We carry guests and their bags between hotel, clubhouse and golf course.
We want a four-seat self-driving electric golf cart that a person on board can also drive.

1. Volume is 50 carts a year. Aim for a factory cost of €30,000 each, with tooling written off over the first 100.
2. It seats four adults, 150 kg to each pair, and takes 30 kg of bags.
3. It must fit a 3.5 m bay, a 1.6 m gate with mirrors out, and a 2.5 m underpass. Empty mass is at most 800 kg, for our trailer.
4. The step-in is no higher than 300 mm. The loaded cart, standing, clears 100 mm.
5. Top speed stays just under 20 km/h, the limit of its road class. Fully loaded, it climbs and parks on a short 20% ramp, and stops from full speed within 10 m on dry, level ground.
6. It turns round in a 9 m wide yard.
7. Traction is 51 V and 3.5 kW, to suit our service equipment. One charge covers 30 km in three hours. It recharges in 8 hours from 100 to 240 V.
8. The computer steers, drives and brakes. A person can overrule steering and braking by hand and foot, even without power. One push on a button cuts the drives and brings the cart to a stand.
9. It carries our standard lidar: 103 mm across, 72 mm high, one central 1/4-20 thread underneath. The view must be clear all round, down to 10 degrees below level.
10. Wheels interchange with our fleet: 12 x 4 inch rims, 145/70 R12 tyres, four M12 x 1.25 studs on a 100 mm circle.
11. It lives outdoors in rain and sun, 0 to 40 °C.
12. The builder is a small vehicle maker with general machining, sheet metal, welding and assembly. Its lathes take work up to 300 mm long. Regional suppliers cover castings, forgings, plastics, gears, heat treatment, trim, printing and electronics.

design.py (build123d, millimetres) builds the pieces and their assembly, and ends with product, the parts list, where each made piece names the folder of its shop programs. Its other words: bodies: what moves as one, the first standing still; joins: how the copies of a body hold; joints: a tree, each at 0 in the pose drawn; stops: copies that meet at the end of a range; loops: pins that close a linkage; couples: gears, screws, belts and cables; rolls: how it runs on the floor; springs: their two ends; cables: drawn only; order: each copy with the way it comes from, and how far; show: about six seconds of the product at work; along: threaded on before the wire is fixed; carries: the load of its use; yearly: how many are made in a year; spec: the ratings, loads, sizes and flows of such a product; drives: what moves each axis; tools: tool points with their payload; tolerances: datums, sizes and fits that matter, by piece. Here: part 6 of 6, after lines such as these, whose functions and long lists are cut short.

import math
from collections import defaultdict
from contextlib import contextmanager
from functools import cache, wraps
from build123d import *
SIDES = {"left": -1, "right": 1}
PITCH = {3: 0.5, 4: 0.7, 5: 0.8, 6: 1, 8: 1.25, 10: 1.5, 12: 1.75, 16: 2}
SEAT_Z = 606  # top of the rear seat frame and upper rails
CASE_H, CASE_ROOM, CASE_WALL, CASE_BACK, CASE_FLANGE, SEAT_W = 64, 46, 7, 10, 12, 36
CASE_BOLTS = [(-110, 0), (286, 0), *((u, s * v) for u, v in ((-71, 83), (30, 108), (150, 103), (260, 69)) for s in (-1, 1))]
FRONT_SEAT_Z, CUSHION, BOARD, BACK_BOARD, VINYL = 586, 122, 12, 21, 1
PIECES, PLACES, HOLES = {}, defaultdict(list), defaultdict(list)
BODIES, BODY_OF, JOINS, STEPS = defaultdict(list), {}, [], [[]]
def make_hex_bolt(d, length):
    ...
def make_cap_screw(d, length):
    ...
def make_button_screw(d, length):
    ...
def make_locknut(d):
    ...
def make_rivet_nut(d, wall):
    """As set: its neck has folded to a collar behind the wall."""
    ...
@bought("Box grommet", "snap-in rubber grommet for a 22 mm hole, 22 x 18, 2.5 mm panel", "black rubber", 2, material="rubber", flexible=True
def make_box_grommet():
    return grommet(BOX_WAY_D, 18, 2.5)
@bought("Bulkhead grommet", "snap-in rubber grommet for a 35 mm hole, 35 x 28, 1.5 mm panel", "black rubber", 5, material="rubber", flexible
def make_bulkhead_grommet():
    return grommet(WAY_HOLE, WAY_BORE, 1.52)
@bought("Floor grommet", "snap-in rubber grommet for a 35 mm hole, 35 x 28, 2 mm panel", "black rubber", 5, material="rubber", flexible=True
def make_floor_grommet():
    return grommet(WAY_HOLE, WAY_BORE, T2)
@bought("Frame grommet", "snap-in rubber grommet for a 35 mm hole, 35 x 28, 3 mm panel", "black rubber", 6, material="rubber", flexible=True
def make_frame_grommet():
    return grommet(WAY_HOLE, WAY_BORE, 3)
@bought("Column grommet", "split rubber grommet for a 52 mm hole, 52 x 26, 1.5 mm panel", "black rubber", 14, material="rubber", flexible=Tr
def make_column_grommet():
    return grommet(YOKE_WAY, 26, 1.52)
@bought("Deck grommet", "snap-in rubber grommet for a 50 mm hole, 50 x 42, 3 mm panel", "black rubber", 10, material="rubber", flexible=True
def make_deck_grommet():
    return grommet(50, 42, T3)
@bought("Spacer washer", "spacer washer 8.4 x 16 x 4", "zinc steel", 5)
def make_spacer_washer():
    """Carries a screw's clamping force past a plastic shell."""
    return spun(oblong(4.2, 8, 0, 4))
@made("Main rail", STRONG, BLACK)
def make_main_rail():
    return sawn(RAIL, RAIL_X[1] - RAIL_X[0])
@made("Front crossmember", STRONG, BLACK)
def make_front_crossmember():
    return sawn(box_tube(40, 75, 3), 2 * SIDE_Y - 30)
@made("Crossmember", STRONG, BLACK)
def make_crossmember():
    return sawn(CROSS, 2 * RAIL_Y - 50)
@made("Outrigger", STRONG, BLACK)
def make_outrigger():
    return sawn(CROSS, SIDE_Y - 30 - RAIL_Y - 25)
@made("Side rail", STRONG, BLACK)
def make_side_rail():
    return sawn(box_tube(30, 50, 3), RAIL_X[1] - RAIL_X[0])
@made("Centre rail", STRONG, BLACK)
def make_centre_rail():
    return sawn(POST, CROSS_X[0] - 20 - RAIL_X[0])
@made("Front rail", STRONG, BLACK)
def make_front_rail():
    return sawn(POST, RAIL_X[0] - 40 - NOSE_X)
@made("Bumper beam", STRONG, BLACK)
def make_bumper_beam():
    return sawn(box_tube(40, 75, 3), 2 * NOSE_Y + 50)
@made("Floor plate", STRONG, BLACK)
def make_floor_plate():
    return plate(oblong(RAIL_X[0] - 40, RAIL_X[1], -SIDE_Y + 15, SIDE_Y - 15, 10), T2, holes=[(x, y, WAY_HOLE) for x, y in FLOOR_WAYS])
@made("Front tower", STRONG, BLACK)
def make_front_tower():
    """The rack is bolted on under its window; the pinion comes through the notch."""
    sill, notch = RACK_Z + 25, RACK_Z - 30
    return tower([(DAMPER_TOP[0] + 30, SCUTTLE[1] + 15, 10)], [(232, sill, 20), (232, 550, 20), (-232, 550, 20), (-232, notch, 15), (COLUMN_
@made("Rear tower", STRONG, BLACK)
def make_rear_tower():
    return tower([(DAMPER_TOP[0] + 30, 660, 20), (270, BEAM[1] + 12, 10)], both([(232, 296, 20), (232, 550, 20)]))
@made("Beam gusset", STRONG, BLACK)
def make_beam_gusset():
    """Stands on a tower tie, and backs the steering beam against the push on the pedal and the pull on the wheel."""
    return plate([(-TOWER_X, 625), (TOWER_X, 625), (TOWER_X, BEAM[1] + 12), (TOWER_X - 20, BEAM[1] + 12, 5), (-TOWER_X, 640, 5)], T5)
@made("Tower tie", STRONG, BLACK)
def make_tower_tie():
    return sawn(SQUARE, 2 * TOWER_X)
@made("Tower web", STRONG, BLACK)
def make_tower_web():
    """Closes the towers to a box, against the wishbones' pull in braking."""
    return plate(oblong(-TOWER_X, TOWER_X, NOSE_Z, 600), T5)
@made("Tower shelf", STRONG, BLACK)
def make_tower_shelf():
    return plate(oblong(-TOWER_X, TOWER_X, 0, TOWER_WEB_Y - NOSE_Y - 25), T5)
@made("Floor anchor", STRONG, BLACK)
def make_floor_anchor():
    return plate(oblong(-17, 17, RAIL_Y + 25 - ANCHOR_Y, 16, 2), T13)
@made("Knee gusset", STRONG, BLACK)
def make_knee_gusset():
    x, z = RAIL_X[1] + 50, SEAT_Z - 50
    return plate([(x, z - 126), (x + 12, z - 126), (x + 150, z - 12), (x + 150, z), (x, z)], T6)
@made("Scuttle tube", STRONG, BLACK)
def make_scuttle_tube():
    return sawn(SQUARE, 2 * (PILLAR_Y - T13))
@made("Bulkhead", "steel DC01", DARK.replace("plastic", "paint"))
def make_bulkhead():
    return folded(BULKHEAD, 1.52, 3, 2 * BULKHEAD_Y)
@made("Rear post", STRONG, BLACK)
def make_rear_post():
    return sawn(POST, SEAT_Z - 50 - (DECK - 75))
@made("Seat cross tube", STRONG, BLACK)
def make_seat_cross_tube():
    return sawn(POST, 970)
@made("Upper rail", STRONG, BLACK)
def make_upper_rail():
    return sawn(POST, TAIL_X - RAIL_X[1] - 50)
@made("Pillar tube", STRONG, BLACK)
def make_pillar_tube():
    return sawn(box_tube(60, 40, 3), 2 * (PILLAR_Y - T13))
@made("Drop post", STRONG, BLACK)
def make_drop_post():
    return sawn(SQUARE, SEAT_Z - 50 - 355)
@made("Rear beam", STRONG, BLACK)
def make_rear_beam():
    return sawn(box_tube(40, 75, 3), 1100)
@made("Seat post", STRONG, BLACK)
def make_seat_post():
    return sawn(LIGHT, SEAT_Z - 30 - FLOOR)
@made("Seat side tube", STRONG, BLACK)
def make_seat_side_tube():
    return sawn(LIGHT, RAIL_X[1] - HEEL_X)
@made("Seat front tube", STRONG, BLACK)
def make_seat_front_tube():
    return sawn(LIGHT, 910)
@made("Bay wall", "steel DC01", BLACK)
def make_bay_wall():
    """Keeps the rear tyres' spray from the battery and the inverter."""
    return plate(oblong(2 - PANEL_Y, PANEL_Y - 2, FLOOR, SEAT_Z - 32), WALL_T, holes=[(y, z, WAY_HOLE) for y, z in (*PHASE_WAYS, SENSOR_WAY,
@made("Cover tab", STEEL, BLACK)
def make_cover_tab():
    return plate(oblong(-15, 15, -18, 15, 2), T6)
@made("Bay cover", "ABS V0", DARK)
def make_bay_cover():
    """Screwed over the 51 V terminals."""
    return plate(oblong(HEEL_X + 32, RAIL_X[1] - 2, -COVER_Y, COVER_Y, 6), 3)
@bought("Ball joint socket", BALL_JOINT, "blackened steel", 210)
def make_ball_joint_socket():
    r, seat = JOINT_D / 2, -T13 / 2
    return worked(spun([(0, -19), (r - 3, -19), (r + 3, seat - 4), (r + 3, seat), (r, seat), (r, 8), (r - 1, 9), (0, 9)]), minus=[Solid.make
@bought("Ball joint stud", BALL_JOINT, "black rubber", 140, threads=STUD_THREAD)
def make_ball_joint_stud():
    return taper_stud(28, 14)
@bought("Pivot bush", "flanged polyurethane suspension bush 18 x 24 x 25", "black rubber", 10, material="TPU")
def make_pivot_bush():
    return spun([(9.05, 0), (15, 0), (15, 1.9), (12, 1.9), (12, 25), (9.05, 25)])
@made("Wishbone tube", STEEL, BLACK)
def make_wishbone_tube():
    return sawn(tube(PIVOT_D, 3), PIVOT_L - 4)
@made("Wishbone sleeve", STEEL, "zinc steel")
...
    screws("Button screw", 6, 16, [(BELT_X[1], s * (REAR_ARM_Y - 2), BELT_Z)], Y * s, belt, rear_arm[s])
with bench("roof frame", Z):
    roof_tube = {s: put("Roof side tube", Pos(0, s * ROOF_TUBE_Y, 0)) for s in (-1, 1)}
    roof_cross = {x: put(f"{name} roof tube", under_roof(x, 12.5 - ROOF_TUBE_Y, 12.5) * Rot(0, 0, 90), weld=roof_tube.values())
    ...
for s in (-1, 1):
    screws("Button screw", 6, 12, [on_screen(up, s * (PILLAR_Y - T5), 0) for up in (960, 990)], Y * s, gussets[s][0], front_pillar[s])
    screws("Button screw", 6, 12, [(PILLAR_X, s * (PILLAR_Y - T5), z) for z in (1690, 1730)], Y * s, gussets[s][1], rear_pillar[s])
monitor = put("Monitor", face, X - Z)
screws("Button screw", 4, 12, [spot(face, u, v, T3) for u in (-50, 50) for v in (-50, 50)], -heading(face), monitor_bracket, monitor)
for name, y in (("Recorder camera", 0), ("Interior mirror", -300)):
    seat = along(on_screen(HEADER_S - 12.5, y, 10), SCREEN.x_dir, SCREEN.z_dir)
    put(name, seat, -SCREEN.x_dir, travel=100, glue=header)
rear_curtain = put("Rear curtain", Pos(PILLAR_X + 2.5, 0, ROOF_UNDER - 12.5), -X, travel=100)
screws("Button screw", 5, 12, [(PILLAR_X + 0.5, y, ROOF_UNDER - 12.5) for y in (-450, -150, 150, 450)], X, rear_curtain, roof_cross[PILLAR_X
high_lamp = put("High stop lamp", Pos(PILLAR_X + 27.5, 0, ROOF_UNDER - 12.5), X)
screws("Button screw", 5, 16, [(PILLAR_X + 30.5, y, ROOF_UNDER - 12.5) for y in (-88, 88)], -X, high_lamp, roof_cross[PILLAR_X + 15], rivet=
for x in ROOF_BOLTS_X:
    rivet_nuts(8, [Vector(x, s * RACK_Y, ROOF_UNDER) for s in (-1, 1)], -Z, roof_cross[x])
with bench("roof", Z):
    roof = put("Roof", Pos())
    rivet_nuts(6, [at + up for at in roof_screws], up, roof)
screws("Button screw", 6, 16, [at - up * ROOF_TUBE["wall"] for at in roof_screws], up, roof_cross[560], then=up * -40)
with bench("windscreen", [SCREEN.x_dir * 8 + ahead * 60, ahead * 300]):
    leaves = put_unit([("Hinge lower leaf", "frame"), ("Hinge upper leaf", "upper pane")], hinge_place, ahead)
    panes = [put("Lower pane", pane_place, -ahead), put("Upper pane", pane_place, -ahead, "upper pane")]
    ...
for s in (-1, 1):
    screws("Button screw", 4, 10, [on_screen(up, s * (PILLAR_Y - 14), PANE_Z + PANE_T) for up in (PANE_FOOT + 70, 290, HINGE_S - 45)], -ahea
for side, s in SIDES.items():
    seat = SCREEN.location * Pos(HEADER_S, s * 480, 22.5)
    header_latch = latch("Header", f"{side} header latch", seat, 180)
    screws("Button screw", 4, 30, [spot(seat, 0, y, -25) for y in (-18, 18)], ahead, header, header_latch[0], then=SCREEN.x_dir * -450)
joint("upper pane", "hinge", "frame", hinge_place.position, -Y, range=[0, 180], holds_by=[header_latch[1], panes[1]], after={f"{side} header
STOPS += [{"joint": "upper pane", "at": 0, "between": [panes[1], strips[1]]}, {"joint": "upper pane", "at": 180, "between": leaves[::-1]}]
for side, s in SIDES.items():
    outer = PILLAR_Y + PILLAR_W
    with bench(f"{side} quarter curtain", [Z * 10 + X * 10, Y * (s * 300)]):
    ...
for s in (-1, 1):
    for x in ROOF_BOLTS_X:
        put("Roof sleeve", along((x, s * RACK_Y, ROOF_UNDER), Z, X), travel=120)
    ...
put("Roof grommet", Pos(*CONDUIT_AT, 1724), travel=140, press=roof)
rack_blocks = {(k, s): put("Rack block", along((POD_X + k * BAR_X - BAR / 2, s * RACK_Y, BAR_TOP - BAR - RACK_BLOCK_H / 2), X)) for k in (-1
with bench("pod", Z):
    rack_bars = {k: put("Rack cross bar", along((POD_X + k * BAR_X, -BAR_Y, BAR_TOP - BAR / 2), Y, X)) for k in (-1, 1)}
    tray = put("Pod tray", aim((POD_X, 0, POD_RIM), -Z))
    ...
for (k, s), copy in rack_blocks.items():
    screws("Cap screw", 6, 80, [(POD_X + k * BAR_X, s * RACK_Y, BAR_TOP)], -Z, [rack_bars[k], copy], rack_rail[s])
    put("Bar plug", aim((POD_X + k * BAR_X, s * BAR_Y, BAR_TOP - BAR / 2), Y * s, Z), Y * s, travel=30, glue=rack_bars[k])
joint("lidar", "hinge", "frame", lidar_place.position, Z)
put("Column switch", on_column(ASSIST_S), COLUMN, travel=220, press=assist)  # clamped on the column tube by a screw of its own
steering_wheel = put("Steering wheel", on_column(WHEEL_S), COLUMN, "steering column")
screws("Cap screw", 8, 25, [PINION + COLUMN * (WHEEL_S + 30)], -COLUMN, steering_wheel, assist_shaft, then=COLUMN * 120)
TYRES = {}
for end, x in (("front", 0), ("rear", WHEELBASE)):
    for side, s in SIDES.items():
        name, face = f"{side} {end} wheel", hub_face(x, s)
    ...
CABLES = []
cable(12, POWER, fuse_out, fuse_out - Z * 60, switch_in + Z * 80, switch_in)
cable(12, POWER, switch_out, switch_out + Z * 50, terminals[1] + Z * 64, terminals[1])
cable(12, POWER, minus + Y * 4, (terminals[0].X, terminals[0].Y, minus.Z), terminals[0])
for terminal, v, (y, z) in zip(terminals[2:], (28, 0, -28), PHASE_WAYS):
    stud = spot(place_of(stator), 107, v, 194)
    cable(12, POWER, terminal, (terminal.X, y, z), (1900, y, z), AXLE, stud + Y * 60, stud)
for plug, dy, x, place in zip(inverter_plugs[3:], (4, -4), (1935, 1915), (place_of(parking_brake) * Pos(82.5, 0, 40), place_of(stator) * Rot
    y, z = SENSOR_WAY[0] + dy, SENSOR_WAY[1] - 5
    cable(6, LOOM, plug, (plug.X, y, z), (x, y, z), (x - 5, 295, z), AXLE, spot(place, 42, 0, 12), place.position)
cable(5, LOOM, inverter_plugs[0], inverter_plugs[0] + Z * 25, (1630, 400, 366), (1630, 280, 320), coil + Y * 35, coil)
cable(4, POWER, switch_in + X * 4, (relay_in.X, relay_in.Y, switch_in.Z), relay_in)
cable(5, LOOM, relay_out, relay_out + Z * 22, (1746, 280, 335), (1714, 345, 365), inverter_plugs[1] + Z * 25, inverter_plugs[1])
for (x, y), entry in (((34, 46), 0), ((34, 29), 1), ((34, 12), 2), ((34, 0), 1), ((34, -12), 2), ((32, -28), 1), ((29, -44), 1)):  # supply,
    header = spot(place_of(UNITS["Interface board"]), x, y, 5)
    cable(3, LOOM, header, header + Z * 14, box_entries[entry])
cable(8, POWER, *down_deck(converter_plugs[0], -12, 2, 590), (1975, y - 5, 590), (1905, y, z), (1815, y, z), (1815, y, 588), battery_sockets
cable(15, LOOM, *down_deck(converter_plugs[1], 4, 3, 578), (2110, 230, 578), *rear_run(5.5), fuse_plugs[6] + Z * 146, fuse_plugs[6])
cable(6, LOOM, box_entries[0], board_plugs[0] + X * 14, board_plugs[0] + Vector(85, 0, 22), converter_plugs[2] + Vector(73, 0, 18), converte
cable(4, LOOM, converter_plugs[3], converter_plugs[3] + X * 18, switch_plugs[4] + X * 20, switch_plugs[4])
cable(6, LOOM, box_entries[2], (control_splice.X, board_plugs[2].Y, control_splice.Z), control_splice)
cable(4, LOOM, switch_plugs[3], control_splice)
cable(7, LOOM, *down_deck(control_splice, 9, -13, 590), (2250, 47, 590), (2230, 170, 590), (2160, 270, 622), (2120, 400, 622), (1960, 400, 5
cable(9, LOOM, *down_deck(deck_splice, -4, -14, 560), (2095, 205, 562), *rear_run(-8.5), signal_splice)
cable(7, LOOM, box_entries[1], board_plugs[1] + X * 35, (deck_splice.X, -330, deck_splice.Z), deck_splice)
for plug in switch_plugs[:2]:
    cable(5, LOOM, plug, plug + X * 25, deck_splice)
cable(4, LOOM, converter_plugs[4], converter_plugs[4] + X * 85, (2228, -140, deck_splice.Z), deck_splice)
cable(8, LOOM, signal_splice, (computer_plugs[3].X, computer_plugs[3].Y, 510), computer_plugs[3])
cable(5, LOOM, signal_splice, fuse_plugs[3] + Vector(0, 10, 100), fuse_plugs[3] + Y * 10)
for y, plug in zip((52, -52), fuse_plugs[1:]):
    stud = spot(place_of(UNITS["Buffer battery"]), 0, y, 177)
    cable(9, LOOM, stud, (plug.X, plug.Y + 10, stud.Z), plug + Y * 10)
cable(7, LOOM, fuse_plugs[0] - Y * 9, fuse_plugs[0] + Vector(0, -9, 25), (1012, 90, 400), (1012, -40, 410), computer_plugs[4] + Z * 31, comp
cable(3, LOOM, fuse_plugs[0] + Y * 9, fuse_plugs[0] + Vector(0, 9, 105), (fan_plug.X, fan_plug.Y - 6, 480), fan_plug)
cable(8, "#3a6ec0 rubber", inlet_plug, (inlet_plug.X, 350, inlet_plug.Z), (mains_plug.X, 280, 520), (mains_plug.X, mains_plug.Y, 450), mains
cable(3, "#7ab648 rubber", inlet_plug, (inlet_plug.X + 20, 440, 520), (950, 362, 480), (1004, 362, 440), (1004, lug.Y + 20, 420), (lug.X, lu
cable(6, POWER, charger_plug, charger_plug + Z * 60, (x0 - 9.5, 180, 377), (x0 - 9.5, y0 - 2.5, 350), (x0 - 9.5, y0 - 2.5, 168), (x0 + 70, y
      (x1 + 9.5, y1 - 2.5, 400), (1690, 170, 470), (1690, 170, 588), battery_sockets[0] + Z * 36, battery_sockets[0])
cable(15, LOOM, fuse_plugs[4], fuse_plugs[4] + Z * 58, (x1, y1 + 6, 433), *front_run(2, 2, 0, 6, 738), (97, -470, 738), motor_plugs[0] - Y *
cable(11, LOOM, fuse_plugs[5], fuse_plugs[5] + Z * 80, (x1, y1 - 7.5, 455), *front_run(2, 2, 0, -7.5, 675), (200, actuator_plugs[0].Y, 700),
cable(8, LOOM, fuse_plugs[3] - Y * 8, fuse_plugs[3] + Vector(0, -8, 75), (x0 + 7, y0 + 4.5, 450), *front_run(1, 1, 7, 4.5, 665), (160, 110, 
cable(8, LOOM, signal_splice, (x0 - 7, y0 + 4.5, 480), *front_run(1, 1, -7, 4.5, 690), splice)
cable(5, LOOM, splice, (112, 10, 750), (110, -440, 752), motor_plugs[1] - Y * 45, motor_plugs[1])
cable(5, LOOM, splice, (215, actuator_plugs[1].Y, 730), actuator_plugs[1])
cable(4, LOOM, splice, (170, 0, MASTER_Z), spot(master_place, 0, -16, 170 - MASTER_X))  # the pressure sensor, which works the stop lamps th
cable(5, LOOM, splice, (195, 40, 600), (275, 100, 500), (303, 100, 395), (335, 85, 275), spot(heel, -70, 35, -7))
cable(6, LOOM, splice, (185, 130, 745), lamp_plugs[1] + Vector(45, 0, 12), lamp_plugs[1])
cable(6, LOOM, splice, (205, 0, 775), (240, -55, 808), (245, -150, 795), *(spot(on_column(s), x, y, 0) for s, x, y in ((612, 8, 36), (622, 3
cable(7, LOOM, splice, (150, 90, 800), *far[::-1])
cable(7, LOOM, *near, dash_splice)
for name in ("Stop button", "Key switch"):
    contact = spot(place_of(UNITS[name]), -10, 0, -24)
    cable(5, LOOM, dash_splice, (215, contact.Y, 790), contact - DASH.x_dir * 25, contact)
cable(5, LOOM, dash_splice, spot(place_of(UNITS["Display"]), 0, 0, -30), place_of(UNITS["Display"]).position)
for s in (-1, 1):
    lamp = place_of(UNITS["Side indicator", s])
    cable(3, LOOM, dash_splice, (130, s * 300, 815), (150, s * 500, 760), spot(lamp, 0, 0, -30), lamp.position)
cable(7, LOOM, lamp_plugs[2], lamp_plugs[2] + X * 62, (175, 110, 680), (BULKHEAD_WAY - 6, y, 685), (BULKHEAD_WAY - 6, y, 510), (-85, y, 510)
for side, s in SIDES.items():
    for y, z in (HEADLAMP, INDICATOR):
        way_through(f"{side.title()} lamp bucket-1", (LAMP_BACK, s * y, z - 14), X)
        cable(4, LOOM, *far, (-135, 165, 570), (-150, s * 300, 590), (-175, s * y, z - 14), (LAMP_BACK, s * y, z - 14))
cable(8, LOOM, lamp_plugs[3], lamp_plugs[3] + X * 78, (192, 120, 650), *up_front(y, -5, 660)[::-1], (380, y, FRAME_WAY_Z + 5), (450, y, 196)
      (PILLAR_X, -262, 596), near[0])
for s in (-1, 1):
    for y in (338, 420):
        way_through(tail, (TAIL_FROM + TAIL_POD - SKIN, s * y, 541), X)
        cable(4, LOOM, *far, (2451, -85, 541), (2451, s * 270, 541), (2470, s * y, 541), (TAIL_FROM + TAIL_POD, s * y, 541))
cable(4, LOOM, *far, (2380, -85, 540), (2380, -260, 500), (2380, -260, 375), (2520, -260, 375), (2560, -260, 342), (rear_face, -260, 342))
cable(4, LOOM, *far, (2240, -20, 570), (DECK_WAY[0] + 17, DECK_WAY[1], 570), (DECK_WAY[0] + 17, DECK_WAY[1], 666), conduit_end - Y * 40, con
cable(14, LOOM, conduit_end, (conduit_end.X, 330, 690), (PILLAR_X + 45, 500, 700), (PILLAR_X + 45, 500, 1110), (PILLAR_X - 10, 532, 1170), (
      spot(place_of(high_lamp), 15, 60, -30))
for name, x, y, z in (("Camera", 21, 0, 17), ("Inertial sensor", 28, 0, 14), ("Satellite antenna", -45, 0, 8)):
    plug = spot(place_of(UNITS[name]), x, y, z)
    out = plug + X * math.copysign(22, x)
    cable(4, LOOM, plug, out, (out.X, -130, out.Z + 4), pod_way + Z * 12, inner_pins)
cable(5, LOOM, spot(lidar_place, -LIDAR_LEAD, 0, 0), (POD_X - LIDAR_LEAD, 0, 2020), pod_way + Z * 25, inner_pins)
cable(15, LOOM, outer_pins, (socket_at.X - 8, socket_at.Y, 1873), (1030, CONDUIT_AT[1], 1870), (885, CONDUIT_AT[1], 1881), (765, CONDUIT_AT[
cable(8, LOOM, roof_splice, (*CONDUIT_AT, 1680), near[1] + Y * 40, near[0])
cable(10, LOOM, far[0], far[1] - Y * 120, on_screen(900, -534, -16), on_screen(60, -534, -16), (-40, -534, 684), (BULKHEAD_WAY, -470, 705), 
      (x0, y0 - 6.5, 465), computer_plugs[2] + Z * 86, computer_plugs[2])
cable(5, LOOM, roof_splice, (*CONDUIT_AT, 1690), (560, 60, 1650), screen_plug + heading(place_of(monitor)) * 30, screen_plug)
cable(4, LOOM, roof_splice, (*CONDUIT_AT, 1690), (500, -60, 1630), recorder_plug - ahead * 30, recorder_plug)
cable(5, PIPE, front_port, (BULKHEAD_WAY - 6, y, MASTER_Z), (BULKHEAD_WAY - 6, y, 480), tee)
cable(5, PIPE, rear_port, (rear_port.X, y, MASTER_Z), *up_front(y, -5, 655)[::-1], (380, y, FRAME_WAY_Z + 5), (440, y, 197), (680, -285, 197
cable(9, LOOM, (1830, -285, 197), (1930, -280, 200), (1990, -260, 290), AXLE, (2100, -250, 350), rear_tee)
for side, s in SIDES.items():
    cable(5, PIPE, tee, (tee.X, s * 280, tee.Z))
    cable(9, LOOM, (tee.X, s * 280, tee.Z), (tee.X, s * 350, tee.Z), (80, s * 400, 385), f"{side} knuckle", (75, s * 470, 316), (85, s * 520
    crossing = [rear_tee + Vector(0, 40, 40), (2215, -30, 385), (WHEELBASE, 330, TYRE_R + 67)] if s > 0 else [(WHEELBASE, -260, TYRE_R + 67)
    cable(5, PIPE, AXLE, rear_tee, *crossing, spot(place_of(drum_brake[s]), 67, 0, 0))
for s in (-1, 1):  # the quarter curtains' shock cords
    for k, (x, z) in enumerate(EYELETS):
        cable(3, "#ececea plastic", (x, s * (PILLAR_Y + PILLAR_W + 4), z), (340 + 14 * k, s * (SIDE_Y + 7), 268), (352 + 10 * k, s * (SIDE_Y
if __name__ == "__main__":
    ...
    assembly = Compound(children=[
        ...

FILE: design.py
        *[place * make_key_8x22() for place in PLACES["Key 8x22"]],  # Key 8x22
        *[place * make_key_6x28() for place in PLACES["Key 6x28"]],  # Key 6x28
        *[place * make_gearcase() for place in PLACES["Gearcase"]],  # Gearcase
        *[place * make_gearcase_cover() for place in PLACES["Gearcase cover"]],  # Gearcase cover
        *[place * make_dowel() for place in PLACES["Dowel"]],  # Dowel
        *[place * make_spring_pin() for place in PLACES["Spring pin"]],  # Spring pin
        *[place * make_shaft_shim() for place in PLACES["Shaft shim"]],  # Shaft shim
        *[place * make_carrier_shim() for place in PLACES["Carrier shim"]],  # Carrier shim
        *[place * make_breather() for place in PLACES["Breather"]],  # Breather
        *[place * make_input_shaft() for place in PLACES["Input shaft"]],  # Input shaft
        *[place * make_countershaft() for place in PLACES["Countershaft"]],  # Countershaft
        *[place * make_counter_gear() for place in PLACES["Counter gear"]],  # Counter gear
        *[place * make_final_gear() for place in PLACES["Final gear"]],  # Final gear
        *[place * make_differential_carrier() for place in PLACES["Differential carrier"]],  # Differential carrier
        *[place * make_differential_side_gear() for place in PLACES["Differential side gear"]],  # Differential side gear
        *[place * make_bearing_6204_inner_ring() for place in PLACES["Bearing 6204 inner ring"]],  # Bearing 6204 inner ring
        *[place * make_bearing_6204_outer_ring() for place in PLACES["Bearing 6204 outer ring"]],  # Bearing 6204 outer ring
        *[place * make_bearing_6008_inner_ring() for place in PLACES["Bearing 6008 inner ring"]],  # Bearing 6008 inner ring
        *[place * make_bearing_6008_outer_ring() for place in PLACES["Bearing 6008 outer ring"]],  # Bearing 6008 outer ring
        *[place * make_input_seal() for place in PLACES["Input seal"]],  # Input seal
        *[place * make_axle_seal() for place in PLACES["Axle seal"]],  # Axle seal
        *[place * make_traction_motor_stator() for place in PLACES["Traction motor stator"]],  # Traction motor stator
        *[place * make_traction_motor_rotor() for place in PLACES["Traction motor rotor"]],  # Traction motor rotor
        *[place * make_parking_brake() for place in PLACES["Parking brake"]],  # Parking brake
        *[place * make_parking_brake_disc() for place in PLACES["Parking brake disc"]],  # Parking brake disc
        *[place * make_axle_flange() for place in PLACES["Axle flange"]],  # Axle flange
        *[place * make_axle_end() for place in PLACES["Axle end"]],  # Axle end
        *[place * make_left_axle_tube() for place in PLACES["Left axle tube"]],  # Left axle tube
        *[place * make_right_axle_tube() for place in PLACES["Right axle tube"]],  # Right axle tube
        *[place * make_half_shaft_end() for place in PLACES["Half shaft end"]],  # Half shaft end
        *[place * make_half_shaft_bar() for place in PLACES["Half shaft bar"]],  # Half shaft bar
        *[place * make_rear_hub() for place in PLACES["Rear hub"]],  # Rear hub
        *[place * make_drum_brake() for place in PLACES["Drum brake"]],  # Drum brake
        *[place * make_brake_drum() for place in PLACES["Brake drum"]],  # Brake drum
        *[place * make_link_bush() for place in PLACES["Link bush"]],  # Link bush
        *[place * make_link_ball() for place in PLACES["Link ball"]],  # Link ball
        *[place * make_link_eye() for place in PLACES["Link eye"]],  # Link eye
        *[place * make_lower_link() for place in PLACES["Lower link"]],  # Lower link
        *[place * make_upper_link() for place in PLACES["Upper link"]],  # Upper link
        *[place * make_lateral_rod() for place in PLACES["Lateral rod"]],  # Lateral rod
        *[place * make_axle_saddle() for place in PLACES["Axle saddle"]],  # Axle saddle
        *[place * make_axle_tower() for place in PLACES["Axle tower"]],  # Axle tower
        *[place * make_lower_link_lug() for place in PLACES["Lower link lug"]],  # Lower link lug
        *[place * make_upper_link_lug() for place in PLACES["Upper link lug"]],  # Upper link lug
        *[place * make_damper_lug() for place in PLACES["Damper lug"]],  # Damper lug
        *[place * make_axle_rod_lug() for place in PLACES["Axle rod lug"]],  # Axle rod lug
        *[place * make_frame_rod_lug() for place in PLACES["Frame rod lug"]],  # Frame rod lug
        *[place * make_rod_fork_plate() for place in PLACES["Rod fork plate"]],  # Rod fork plate
        *[place * make_rod_fork_block() for place in PLACES["Rod fork block"]],  # Rod fork block
        *[place * make_rod_post() for place in PLACES["Rod post"]],  # Rod post
        *[place * make_pedal_box_side() for place in PLACES["Pedal box side"]],  # Pedal box side
        *[place * make_actuator_plate() for place in PLACES["Actuator plate"]],  # Actuator plate
        *[place * make_master_cylinder_plate() for place in PLACES["Master cylinder plate"]],  # Master cylinder plate
        *[place * make_brake_actuator_case() for place in PLACES["Brake actuator case"]],  # Brake actuator case
        *[place * make_brake_actuator_shaft() for place in PLACES["Brake actuator shaft"]],  # Brake actuator shaft
        *[place * make_brake_lever() for place in PLACES["Brake lever"]],  # Brake lever
        *[place * make_brake_dog() for place in PLACES["Brake dog"]],  # Brake dog
        *[place * make_brake_pedal() for place in PLACES["Brake pedal"]],  # Brake pedal
        *[place * make_pedal_boss() for place in PLACES["Pedal boss"]],  # Pedal boss
        *[place * make_pedal_bush() for place in PLACES["Pedal bush"]],  # Pedal bush
        *[place * make_pedal_plate() for place in PLACES["Pedal plate"]],  # Pedal plate
        *[place * make_pedal_pad() for place in PLACES["Pedal pad"]],  # Pedal pad
        *[place * make_master_cylinder() for place in PLACES["Master cylinder"]],  # Master cylinder
        *[place * make_master_piston() for place in PLACES["Master piston"]],  # Master piston
        *[place * make_push_rod() for place in PLACES["Push rod"]],  # Push rod
        *[place * make_spring_seat() for place in PLACES["Spring seat"]],  # Spring seat
        *[place * make_clevis_nut() for place in PLACES["Clevis nut"]],  # Clevis nut
        *[place * make_clevis() for place in PLACES["Clevis"]],  # Clevis
        *[place * make_clevis_pin() for place in PLACES["Clevis pin"]],  # Clevis pin
        *[place * make_return_spring() for place in PLACES["Return spring"]],  # Return spring
        *[place * make_accelerator_base() for place in PLACES["Accelerator base"]],  # Accelerator base
        *[place * make_accelerator_treadle() for place in PLACES["Accelerator treadle"]],  # Accelerator treadle

        *[place * make_front_cowl() for place in PLACES["Front cowl"]],  # Front cowl
        *[place * make_hood() for place in PLACES["Hood"]],  # Hood
        *[place * make_left_lamp_bucket() for place in PLACES["Left lamp bucket"]],  # Left lamp bucket
        *[place * make_right_lamp_bucket() for place in PLACES["Right lamp bucket"]],  # Right lamp bucket
        *[place * make_headlamp() for place in PLACES["Headlamp"]],  # Headlamp
        *[place * make_indicator() for place in PLACES["Indicator"]],  # Indicator
        *[place * make_left_hood_bracket() for place in PLACES["Left hood bracket"]],  # Left hood bracket
        *[place * make_right_hood_bracket() for place in PLACES["Right hood bracket"]],  # Right hood bracket
        *[place * make_hood_tab() for place in PLACES["Hood tab"]],  # Hood tab
        *[place * make_left_wing_bracket() for place in PLACES["Left wing bracket"]],  # Left wing bracket
        *[place * make_right_wing_bracket() for place in PLACES["Right wing bracket"]],  # Right wing bracket
        *[place * make_wing_tab() for place in PLACES["Wing tab"]],  # Wing tab
        *[place * make_nose_bracket() for place in PLACES["Nose bracket"]],  # Nose bracket
        *[place * make_splash_panel() for place in PLACES["Splash panel"]],  # Splash panel
        *[place * make_front_bumper() for place in PLACES["Front bumper"]],  # Front bumper
        *[place * make_front_number_plate() for place in PLACES["Front number plate"]],  # Front number plate
        *[place * make_rear_number_plate() for place in PLACES["Rear number plate"]],  # Rear number plate
        *[place * make_dash() for place in PLACES["Dash"]],  # Dash
        *[place * make_beam_cap() for place in PLACES["Beam cap"]],  # Beam cap
        *[place * make_cheek() for place in PLACES["Cheek"]],  # Cheek
        *[place * make_left_mirror() for place in PLACES["Left mirror"]],  # Left mirror
        *[place * make_right_mirror() for place in PLACES["Right mirror"]],  # Right mirror
        *[place * make_floor_mat() for place in PLACES["Floor mat"]],  # Floor mat
        *[place * make_left_sill() for place in PLACES["Left sill"]],  # Left sill
        *[place * make_right_sill() for place in PLACES["Right sill"]],  # Right sill
        *[place * make_front_mud_flap() for place in PLACES["Front mud flap"]],  # Front mud flap
        *[place * make_rear_mud_flap() for place in PLACES["Rear mud flap"]],  # Rear mud flap
        *[place * make_flap_block() for place in PLACES["Flap block"]],  # Flap block
        *[place * make_curtain_hook_plate() for place in PLACES["Curtain hook plate"]],  # Curtain hook plate
        *[place * make_seat_pedestal() for place in PLACES["Seat pedestal"]],  # Seat pedestal
        *[place * make_flare() for place in PLACES["Flare"]],  # Flare
        *[place * make_flare_clip() for place in PLACES["Flare clip"]],  # Flare clip
        *[place * make_front_seat_hinge_base() for place in PLACES["Front seat hinge base"]],  # Front seat hinge base
        *[place * make_front_seat_hinge_flap() for place in PLACES["Front seat hinge flap"]],  # Front seat hinge flap
        *[place * make_rear_seat_hinge_base() for place in PLACES["Rear seat hinge base"]],  # Rear seat hinge base
        *[place * make_rear_seat_hinge_flap() for place in PLACES["Rear seat hinge flap"]],  # Rear seat hinge flap
        *[place * make_hinge_screw() for place in PLACES["Hinge screw"]],  # Hinge screw
        *[place * make_panel_plug() for place in PLACES["Panel plug"]],  # Panel plug
        *[place * make_eyelet() for place in PLACES["Eyelet"]],  # Eyelet
        *[place * make_side_indicator() for place in PLACES["Side indicator"]],  # Side indicator
        *[place * make_heel_panel() for place in PLACES["Heel panel"]],  # Heel panel
        *[place * make_left_rear_panel() for place in PLACES["Left rear panel"]],  # Left rear panel
        *[place * make_right_rear_panel() for place in PLACES["Right rear panel"]],  # Right rear panel
        *[place * make_panel_tab() for place in PLACES["Panel tab"]],  # Panel tab
        *[place * make_tail_cover() for place in PLACES["Tail cover"]],  # Tail cover
        *[place * make_tail_tube() for place in PLACES["Tail tube"]],  # Tail tube
        *[place * make_tail_lamp() for place in PLACES["Tail lamp"]],  # Tail lamp
        *[place * make_reflector() for place in PLACES["Reflector"]],  # Reflector
        *[place * make_reversing_lamp() for place in PLACES["Reversing lamp"]],  # Reversing lamp
        *[place * make_rear_bumper() for place in PLACES["Rear bumper"]],  # Rear bumper
        *[place * make_deck_tube() for place in PLACES["Deck tube"]],  # Deck tube
        *[place * make_rear_deck() for place in PLACES["Rear deck"]],  # Rear deck
        *[place * make_traction_battery() for place in PLACES["Traction battery"]],  # Traction battery
        *[place * make_power_plate() for place in PLACES["Power plate"]],  # Power plate
        *[place * make_inverter() for place in PLACES["Inverter"]],  # Inverter
        *[place * make_contactor() for place in PLACES["Contactor"]],  # Contactor
        *[place * make_fuse() for place in PLACES["Fuse"]],  # Fuse
        *[place * make_precharge_relay() for place in PLACES["Precharge relay"]],  # Precharge relay
        *[place * make_computer() for place in PLACES["Computer"]],  # Computer
        *[place * make_charger() for place in PLACES["Charger"]],  # Charger
        *[place * make_buffer_battery() for place in PLACES["Buffer battery"]],  # Buffer battery
        *[place * make_fuse_box() for place in PLACES["Fuse box"]],  # Fuse box
        *[place * make_lamp_controller() for place in PLACES["Lamp controller"]],  # Lamp controller
        *[place * make_loom_plug() for place in PLACES["Loom plug"]],  # Loom plug
        *[place * make_fan_frame() for place in PLACES["Fan frame"]],  # Fan frame
        *[place * make_fan_rotor() for place in PLACES["Fan rotor"]],  # Fan rotor
        *[place * make_earth_lug() for place in PLACES["Earth lug"]],  # Earth lug
        *[place * make_converter() for place in PLACES["Converter"]],  # Converter
        *[place * make_network_switch() for place in PLACES["Network switch"]],  # Network switch
        *[place * make_interface_box() for place in PLACES["Interface box"]],  # Interface box
        *[place * make_insert_m3() for place in PLACES["Insert M3"]],  # Insert M3
        *[place * make_insert_m4() for place in PLACES["Insert M4"]],  # Insert M4
        *[place * make_insert_m6() for place in PLACES["Insert M6"]],  # Insert M6
        *[place * make_interface_lid() for place in PLACES["Interface lid"]],  # Interface lid
        *[place * make_interface_board() for place in PLACES["Interface board"]],  # Interface board
        *[place * make_stop_button() for place in PLACES["Stop button"]],  # Stop button
        *[place * make_key_switch() for place in PLACES["Key switch"]],  # Key switch
        *[place * make_mains_inlet() for place in PLACES["Mains inlet"]],  # Mains inlet
        *[place * make_filler_plug() for place in PLACES["Filler plug"]],  # Filler plug
        *[place * make_panel_nut() for place in PLACES["Panel nut"]],  # Panel nut
        *[place * make_display() for place in PLACES["Display"]],  # Display
        *[place * make_left_front_pillar() for place in PLACES["Left front pillar"]],  # Left front pillar
        *[place * make_right_front_pillar() for place in PLACES["Right front pillar"]],  # Right front pillar
        *[place * make_rear_pillar() for place in PLACES["Rear pillar"]],  # Rear pillar
        *[place * make_front_pillar_plate() for place in PLACES["Front pillar plate"]],  # Front pillar plate
        *[place * make_rear_pillar_plate() for place in PLACES["Rear pillar plate"]],  # Rear pillar plate
        *[place * make_roof_side_tube() for place in PLACES["Roof side tube"]],  # Roof side tube
        *[place * make_front_roof_tube() for place in PLACES["Front roof tube"]],  # Front roof tube
        *[place * make_middle_roof_tube() for place in PLACES["Middle roof tube"]],  # Middle roof tube
        *[place * make_rear_roof_tube() for place in PLACES["Rear roof tube"]],  # Rear roof tube
        *[place * make_header_tube() for place in PLACES["Header tube"]],  # Header tube
        *[place * make_front_roof_gusset() for place in PLACES["Front roof gusset"]],  # Front roof gusset
        *[place * make_rear_roof_gusset() for place in PLACES["Rear roof gusset"]],  # Rear roof gusset
        *[place * make_roof() for place in PLACES["Roof"]],  # Roof
        *[place * make_left_glazing_strip() for place in PLACES["Left glazing strip"]],  # Left glazing strip
        *[place * make_right_glazing_strip() for place in PLACES["Right glazing strip"]],  # Right glazing strip
        *[place * make_lower_pane() for place in PLACES["Lower pane"]],  # Lower pane
        *[place * make_upper_pane() for place in PLACES["Upper pane"]],  # Upper pane
        *[place * make_screen_seal() for place in PLACES["Screen seal"]],  # Screen seal
        *[place * make_hinge_lower_leaf() for place in PLACES["Hinge lower leaf"]],  # Hinge lower leaf
        *[place * make_hinge_upper_leaf() for place in PLACES["Hinge upper leaf"]],  # Hinge upper leaf
        *[place * make_screen_grip() for place in PLACES["Screen grip"]],  # Screen grip
        *[place * make_header_latch_base() for place in PLACES["Header latch base"]],  # Header latch base
        *[place * make_header_latch_wing() for place in PLACES["Header latch wing"]],  # Header latch wing
        *[place * make_foot_latch_base() for place in PLACES["Foot latch base"]],  # Foot latch base
        *[place * make_foot_latch_wing() for place in PLACES["Foot latch wing"]],  # Foot latch wing
        *[place * make_left_curtain() for place in PLACES["Left curtain"]],  # Left curtain
        *[place * make_right_curtain() for place in PLACES["Right curtain"]],  # Right curtain
        *[place * make_rear_curtain() for place in PLACES["Rear curtain"]],  # Rear curtain
        *[place * make_buckle() for place in PLACES["Buckle"]],  # Buckle
        *[place * make_quarter_window() for place in PLACES["Quarter window"]],  # Quarter window
        *[place * make_quarter_skirt() for place in PLACES["Quarter skirt"]],  # Quarter skirt
        *[place * make_monitor() for place in PLACES["Monitor"]],  # Monitor
        *[place * make_monitor_bracket() for place in PLACES["Monitor bracket"]],  # Monitor bracket
        *[place * make_recorder_camera() for place in PLACES["Recorder camera"]],  # Recorder camera
        *[place * make_interior_mirror() for place in PLACES["Interior mirror"]],  # Interior mirror
        *[place * make_keyboard_arm() for place in PLACES["Keyboard arm"]],  # Keyboard arm
        *[place * make_keyboard_arm_foot() for place in PLACES["Keyboard arm foot"]],  # Keyboard arm foot
        *[place * make_keyboard_tray() for place in PLACES["Keyboard tray"]],  # Keyboard tray
        *[place * make_front_seat_board() for place in PLACES["Front seat board"]],  # Front seat board
        *[place * make_front_seat_foam() for place in PLACES["Front seat foam"]],  # Front seat foam
        *[place * make_front_seat_cover() for place in PLACES["Front seat cover"]],  # Front seat cover
        *[place * make_rear_seat_board() for place in PLACES["Rear seat board"]],  # Rear seat board
        *[place * make_rear_seat_foam() for place in PLACES["Rear seat foam"]],  # Rear seat foam
        *[place * make_rear_seat_cover() for place in PLACES["Rear seat cover"]],  # Rear seat cover
        *[place * make_front_back_board() for place in PLACES["Front back board"]],  # Front back board
        *[place * make_front_back_foam() for place in PLACES["Front back foam"]],  # Front back foam
        *[place * make_front_back_cover() for place in PLACES["Front back cover"]],  # Front back cover
        *[place * make_backrest_spacer() for place in PLACES["Backrest spacer"]],  # Backrest spacer
        *[place * make_front_back_shell() for place in PLACES["Front back shell"]],  # Front back shell
        *[place * make_rear_back_board() for place in PLACES["Rear back board"]],  # Rear back board
        *[place * make_rear_back_foam() for place in PLACES["Rear back foam"]],  # Rear back foam
        *[place * make_rear_back_cover() for place in PLACES["Rear back cover"]],  # Rear back cover
        *[place * make_wood_insert() for place in PLACES["Wood insert"]],  # Wood insert
        *[place * make_left_front_armrest() for place in PLACES["Left front armrest"]],  # Left front armrest
        *[place * make_right_front_armrest() for place in PLACES["Right front armrest"]],  # Right front armrest
        *[place * make_left_rear_armrest() for place in PLACES["Left rear armrest"]],  # Left rear armrest
        *[place * make_right_rear_armrest() for place in PLACES["Right rear armrest"]],  # Right rear armrest
        *[place * make_front_armrest_bracket() for place in PLACES["Front armrest bracket"]],  # Front armrest bracket
        *[place * make_rear_armrest_bracket() for place in PLACES["Rear armrest bracket"]],  # Rear armrest bracket
        *[place * make_armrest_plate() for place in PLACES["Armrest plate"]],  # Armrest plate
        *[place * make_seat_base_plate() for place in PLACES["Seat base plate"]],  # Seat base plate
        *[place * make_front_seat_post() for place in PLACES["Front seat post"]],  # Front seat post
        *[place * make_front_seat_side_tube() for place in PLACES["Front seat side tube"]],  # Front seat side tube
        *[place * make_front_seat_cross_tube() for place in PLACES["Front seat cross tube"]],  # Front seat cross tube
        *[place * make_back_post_tab() for place in PLACES["Back post tab"]],  # Back post tab
        *[place * make_grab_rail() for place in PLACES["Grab rail"]],  # Grab rail
        *[place * make_grab_rail_end() for place in PLACES["Grab rail end"]],  # Grab rail end
        *[place * make_back_bar() for place in PLACES["Back bar"]],  # Back bar
        *[place * make_back_post() for place in PLACES["Back post"]],  # Back post
        *[place * make_hip_belt() for place in PLACES["Hip belt"]],  # Hip belt
        *[place * make_high_stop_lamp() for place in PLACES["High stop lamp"]],  # High stop lamp
        *[place * make_basket_rim() for place in PLACES["Basket rim"]],  # Basket rim
        *[place * make_basket_hoop() for place in PLACES["Basket hoop"]],  # Basket hoop
        *[place * make_basket_long_wire() for place in PLACES["Basket long wire"]],  # Basket long wire
        *[place * make_basket_cross_wire() for place in PLACES["Basket cross wire"]],  # Basket cross wire
        *[place * make_basket_bar() for place in PLACES["Basket bar"]],  # Basket bar
        *[place * make_basket_stay() for place in PLACES["Basket stay"]],  # Basket stay
        *[place * make_basket_bracket() for place in PLACES["Basket bracket"]],  # Basket bracket
        *[place * make_backrest_loop() for place in PLACES["Backrest loop"]],  # Backrest loop
        *[place * make_basket_strap() for place in PLACES["Basket strap"]],  # Basket strap
        *[place * make_basket_leg() for place in PLACES["Basket leg"]],  # Basket leg
        *[place * make_basket_foot() for place in PLACES["Basket foot"]],  # Basket foot
        *[place * make_rack_rail() for place in PLACES["Rack rail"]],  # Rack rail
        *[place * make_rail_plug() for place in PLACES["Rail plug"]],  # Rail plug
        *[place * make_roof_sleeve() for place in PLACES["Roof sleeve"]],  # Roof sleeve

        *[place * make_rack_block() for place in PLACES["Rack block"]],  # Rack block
        *[place * make_rack_cross_bar() for place in PLACES["Rack cross bar"]],  # Rack cross bar
        *[place * make_bar_plug() for place in PLACES["Bar plug"]],  # Bar plug
        *[place * make_pod_tray() for place in PLACES["Pod tray"]],  # Pod tray
        *[place * make_pod_lid() for place in PLACES["Pod lid"]],  # Pod lid
        *[place * make_pod_seal() for place in PLACES["Pod seal"]],  # Pod seal
        *[place * make_pod_pane() for place in PLACES["Pod pane"]],  # Pod pane
        *[place * make_pod_plate() for place in PLACES["Pod plate"]],  # Pod plate
        *[place * make_lid_post() for place in PLACES["Lid post"]],  # Lid post
        *[place * make_roof_grommet() for place in PLACES["Roof grommet"]],  # Roof grommet
        *[place * make_lidar_post() for place in PLACES["Lidar post"]],  # Lidar post
        *[place * make_lidar_collar() for place in PLACES["Lidar collar"]],  # Lidar collar
        *[place * make_lidar_housing() for place in PLACES["Lidar housing"]],  # Lidar housing
        *[place * make_lidar_window() for place in PLACES["Lidar window"]],  # Lidar window
        *[place * make_lidar_rotor() for place in PLACES["Lidar rotor"]],  # Lidar rotor
        *[place * make_lidar_screw() for place in PLACES["Lidar screw"]],  # Lidar screw
        *[place * make_camera() for place in PLACES["Camera"]],  # Camera
        *[place * make_inertial_sensor() for place in PLACES["Inertial sensor"]],  # Inertial sensor
        *[place * make_satellite_antenna() for place in PLACES["Satellite antenna"]],  # Satellite antenna
        *[place * make_pod_socket() for place in PLACES["Pod socket"]],  # Pod socket
        *[place * make_pod_vent() for place in PLACES["Pod vent"]],  # Pod vent
        *[place * make_socket_nut() for place in PLACES["Socket nut"]],  # Socket nut
        *[place * make_locknut(12) for place in PLACES["Locknut M12"]],  # Locknut M12
        *[place * make_hex_bolt(12, 60) for place in PLACES["Hex bolt M12x60"]],  # Hex bolt M12x60
        *[place * make_hex_bolt(12, 170) for place in PLACES["Hex bolt M12x170"]],  # Hex bolt M12x170
        *[place * make_hex_bolt(12, 30) for place in PLACES["Hex bolt M12x30, thread lock"]],  # Hex bolt M12x30, thread lock
        *[place * make_hex_bolt(10, 25) for place in PLACES["Hex bolt M10x25, thread lock"]],  # Hex bolt M10x25, thread lock
        *[place * make_hex_bolt(8, 20) for place in PLACES["Hex bolt M8x20, thread lock"]],  # Hex bolt M8x20, thread lock
        *[place * make_cap_screw(8, 25) for place in PLACES["Cap screw M8x25, thread lock"]],  # Cap screw M8x25, thread lock
        *[place * make_cap_screw(8, 40) for place in PLACES["Cap screw M8x40, thread lock"]],  # Cap screw M8x40, thread lock
        *[place * make_cap_screw(10, 25) for place in PLACES["Cap screw M10x25, thread lock"]],  # Cap screw M10x25, thread lock
        *[place * make_hex_bolt(12, 80) for place in PLACES["Hex bolt M12x80"]],  # Hex bolt M12x80
        *[place * make_cap_screw(8, 80) for place in PLACES["Cap screw M8x80, thread lock"]],  # Cap screw M8x80, thread lock
        *[place * make_hex_bolt(12, 90) for place in PLACES["Hex bolt M12x90"]],  # Hex bolt M12x90
        *[place * make_button_screw(5, 10) for place in PLACES["Button screw M5x10, thread lock"]],  # Button screw M5x10, thread lock
        *[place * make_locknut(8) for place in PLACES["Locknut M8"]],  # Locknut M8
        *[place * make_cap_screw(6, 14) for place in PLACES["Cap screw M6x14, thread lock"]],  # Cap screw M6x14, thread lock
        *[place * make_cap_screw(6, 20) for place in PLACES["Cap screw M6x20"]],  # Cap screw M6x20
        *[place * make_locknut(6) for place in PLACES["Locknut M6"]],  # Locknut M6
        *[place * make_button_screw(5, 8) for place in PLACES["Button screw M5x8, thread lock"]],  # Button screw M5x8, thread lock
        *[place * make_button_screw(5, 12) for place in PLACES["Button screw M5x12, thread lock"]],  # Button screw M5x12, thread lock
        *[place * make_rivet_nut(5, 3) for place in PLACES["Rivet nut M5"]],  # Rivet nut M5
        *[place * make_hex_bolt(8, 20) for place in PLACES["Hex bolt M8x20"]],  # Hex bolt M8x20
        *[place * make_button_screw(5, 16) for place in PLACES["Button screw M5x16"]],  # Button screw M5x16
        *[place * make_locknut(5) for place in PLACES["Locknut M5"]],  # Locknut M5
        *[place * make_button_screw(6, 10) for place in PLACES["Button screw M6x10, thread lock"]],  # Button screw M6x10, thread lock
        *[place * make_button_screw(6, 16) for place in PLACES["Button screw M6x16, thread lock"]],  # Button screw M6x16, thread lock
        *[place * make_rivet_nut(6, 3) for place in PLACES["Rivet nut M6"]],  # Rivet nut M6
        *[place * make_button_screw(4, 12) for place in PLACES["Button screw M4x12, thread lock"]],  # Button screw M4x12, thread lock
        *[place * make_button_screw(8, 20) for place in PLACES["Button screw M8x20, thread lock"]],  # Button screw M8x20, thread lock
        *[place * make_rivet_nut(8, 3) for place in PLACES["Rivet nut M8"]],  # Rivet nut M8
        *[place * make_rivet_nut(6, 4) for place in PLACES["Long rivet nut M6"]],  # Long rivet nut M6
        *[place * make_button_screw(6, 12) for place in PLACES["Button screw M6x12, thread lock"]],  # Button screw M6x12, thread lock
        *[place * make_button_screw(8, 50) for place in PLACES["Button screw M8x50, thread lock"]],  # Button screw M8x50, thread lock
        *[place * make_button_screw(4, 10) for place in PLACES["Button screw M4x10, thread lock"]],  # Button screw M4x10, thread lock
        *[place * make_button_screw(4, 16) for place in PLACES["Button screw M4x16"]],  # Button screw M4x16
        *[place * make_locknut(4) for place in PLACES["Locknut M4"]],  # Locknut M4
        *[place * make_button_screw(8, 25) for place in PLACES["Button screw M8x25, thread lock"]],  # Button screw M8x25, thread lock
        *[place * make_button_screw(5, 16) for place in PLACES["Button screw M5x16, thread lock"]],  # Button screw M5x16, thread lock
        *[place * make_rivet_nut(5, 4) for place in PLACES["Long rivet nut M5"]],  # Long rivet nut M5
        *[place * make_button_screw(6, 55) for place in PLACES["Button screw M6x55, thread lock"]],  # Button screw M6x55, thread lock
        *[place * make_button_screw(6, 45) for place in PLACES["Button screw M6x45, thread lock"]],  # Button screw M6x45, thread lock
        *[place * make_cap_screw(3, 6) for place in PLACES["Cap screw M3x6, thread lock"]],  # Cap screw M3x6, thread lock
        *[place * make_button_screw(6, 30) for place in PLACES["Button screw M6x30, thread lock"]],  # Button screw M6x30, thread lock
        *[place * make_button_screw(4, 30) for place in PLACES["Button screw M4x30, thread lock"]],  # Button screw M4x30, thread lock
        *[place * make_hex_bolt(8, 140) for place in PLACES["Hex bolt M8x140, thread lock"]],  # Hex bolt M8x140, thread lock
        *[place * make_hex_bolt(8, 65) for place in PLACES["Hex bolt M8x65"]],  # Hex bolt M8x65
        *[place * make_cap_screw(6, 80) for place in PLACES["Cap screw M6x80, thread lock"]],  # Cap screw M6x80, thread lock
    ])

for name, entry in PIECES.items():  # bought units list the tapped holes that screws go into
    taps = [{"male": False, "d": d, "pitch": PITCH[d], "from": at + way * max(0, depth - 1.5 * PITCH[d] - d), "to": at + way * depth} for at, way, d, depth, tapped in HOLES[name] if tapped]
    if taps and "bought" in entry:
        entry["threads"] = entry.get("threads", []) + taps


def sprung(left, right):
    """The suspension in a bend: the wishbones swing by so many degrees, and the rear dampers close 4 mm for each."""
    return {f"{side} {part}": angle * rate for side, angle in zip(SIDES, (left, right)) for part, rate in (("lower wishbone", 1), ("rear damper stroke", 4))}


product = {
    "name": "Four-seat self-driving electric golf cart (outdoor vehicle)",
    "yearly": 50,
    "pieces": PIECES,
    "bodies": BODIES,
    "joins": JOINS,
    "joints": JOINTS,
    "loops": LOOPS,
    "stops": STOPS,
    "couples": COUPLES,
    "springs": SPRINGS,
    "drives": [{"joint": "differential", "by": [stator, rotor], "rated": 165, "peak": 700, "speed": 1200, "brake": True},
               {"joint": "steering column", "by": [assist, assist_shaft], "rated": 30, "peak": 45, "speed": 720},
               {"joint": "brake lever", "by": [actuator, actuator_shaft], "rated": 42, "peak": 100, "speed": 120},
               {"joint": "lidar", "by": [lidar, lidar_rotor], "rated": 0.01, "peak": 0.02, "speed": 3600}],
    # Traction rail, 51 V, 200 A fuse on the plus stud: contactor, inverter (80 A rated, 350 A for seconds), and from it the motor's three phases, its encoder and
    # the parking brake. The precharge relay takes 51 V from ahead of the contactor to the inverter's key input; the inverter charges its capacitors from
    # there, and only then pulls the contactor in. The charger (58 V, 17 A) and the converter's input (16 A) plug into the battery's two fused sockets.
    # Mains, 100 to 240 V: fused inlet to charger; the earth core goes to the charger's case and, by a lug of its own, to the frame.
    # 13.5 V rail, through the fuse box: converter 60 A (fuse 80), and for the peaks the 20 Ah buffer battery (125). Steering motor 46 A rated, 69 A peak (80);
    # brake actuator 17 A rated, 40 A peak (40); computer 18 A (25); lamp controller 5 A (15); fan 0.3 A (2). Both motors have their own driver and encoder,
    # on CAN through the signal loom. Monitor (2 A) and pod (1 A: lidar, camera, inertial sensor, antenna) are fed by the computer; interface board
    # (1.5 A) and network switch (1 A) by the converter's own fuses.
    # Key line, 13.5 V from the buffer battery (3): the key switch holds the fuse box's key relay and wakes the converter. With the key out nothing draws current.
    # Stop loop, 13.5 V: the stop button feeds the interface board's relay K1, which feeds the coils of contactor, precharge relay, steering relay and brake
    # relay. Pressed, it takes the supply from all three drives, and the parking brake closes; wheel and pedal still work by hand and foot, and the board tells
    # the computer. The board's second relay gives the inverter the accelerator's or the computer's 0 to 5 V; direction, from the display's keys or the
    # computer, goes to it by CAN. The lamp controller reads the column switch, the brake pressure sensor and CAN, and drives every lamp.
    "cables": CABLES,
    "rolls": {"along": [-1, 0, 0], "wheels": [[name, tyre] for name, tyre in TYRES.items()], "driven_by": "left rear wheel"},
    "carries": [{"on": [SEATS["Front"]], "newtons": 1500}, {"on": [SEATS["Rear"]], "newtons": 1500}, {"on": bars, "newtons": 300}],
    "tools": [{"on": SEATS[name], "at": [x, 0, z + CUSHION], "payload_kg": 150} for name, x, z in (("Front", 950, FRONT_SEAT_Z), ("Rear", 1740, SEAT_Z))],
    "tolerances": {name: {"general": "ISO 2768-mK", "datums": [[CASE_BOLTS[0][0], 20, 0], [34, 0, CASE_H - 8]],
                          "features": [{"at": [u, v, (z0 + z1) / 2], "d": d, "size": "H7", "position": 0.04} for u, v, d, z0, z1 in gearcase_bores(motor_side) if z1 - z0 > 2]}
                   for name, motor_side in (("Gearcase", True), ("Gearcase cover", False))},
    "spec": {"size": [3120, 1330, 2240], "grams": 710000, "volts": 51, "watts": 3500},
    "order": STEPS[0],
    "show": [{"move": {"differential": 160, "lidar": 720, **sprung(3, 3)}, "seconds": 1.2},
             {"move": {"differential": 280, "steering column": 420, "lidar": 1440, **sprung(1.5, 6)}, "seconds": 1.6},
             {"move": {"differential": 400, "steering column": -420, "lidar": 2340, **sprung(6, 1.5)}, "seconds": 2},
             {"move": {"differential": 430, "steering column": 0, "brake lever": 20, "brake pedal": 0, "lidar": 2880, **sprung(3, 3)}, "seconds": 1.2}],
}
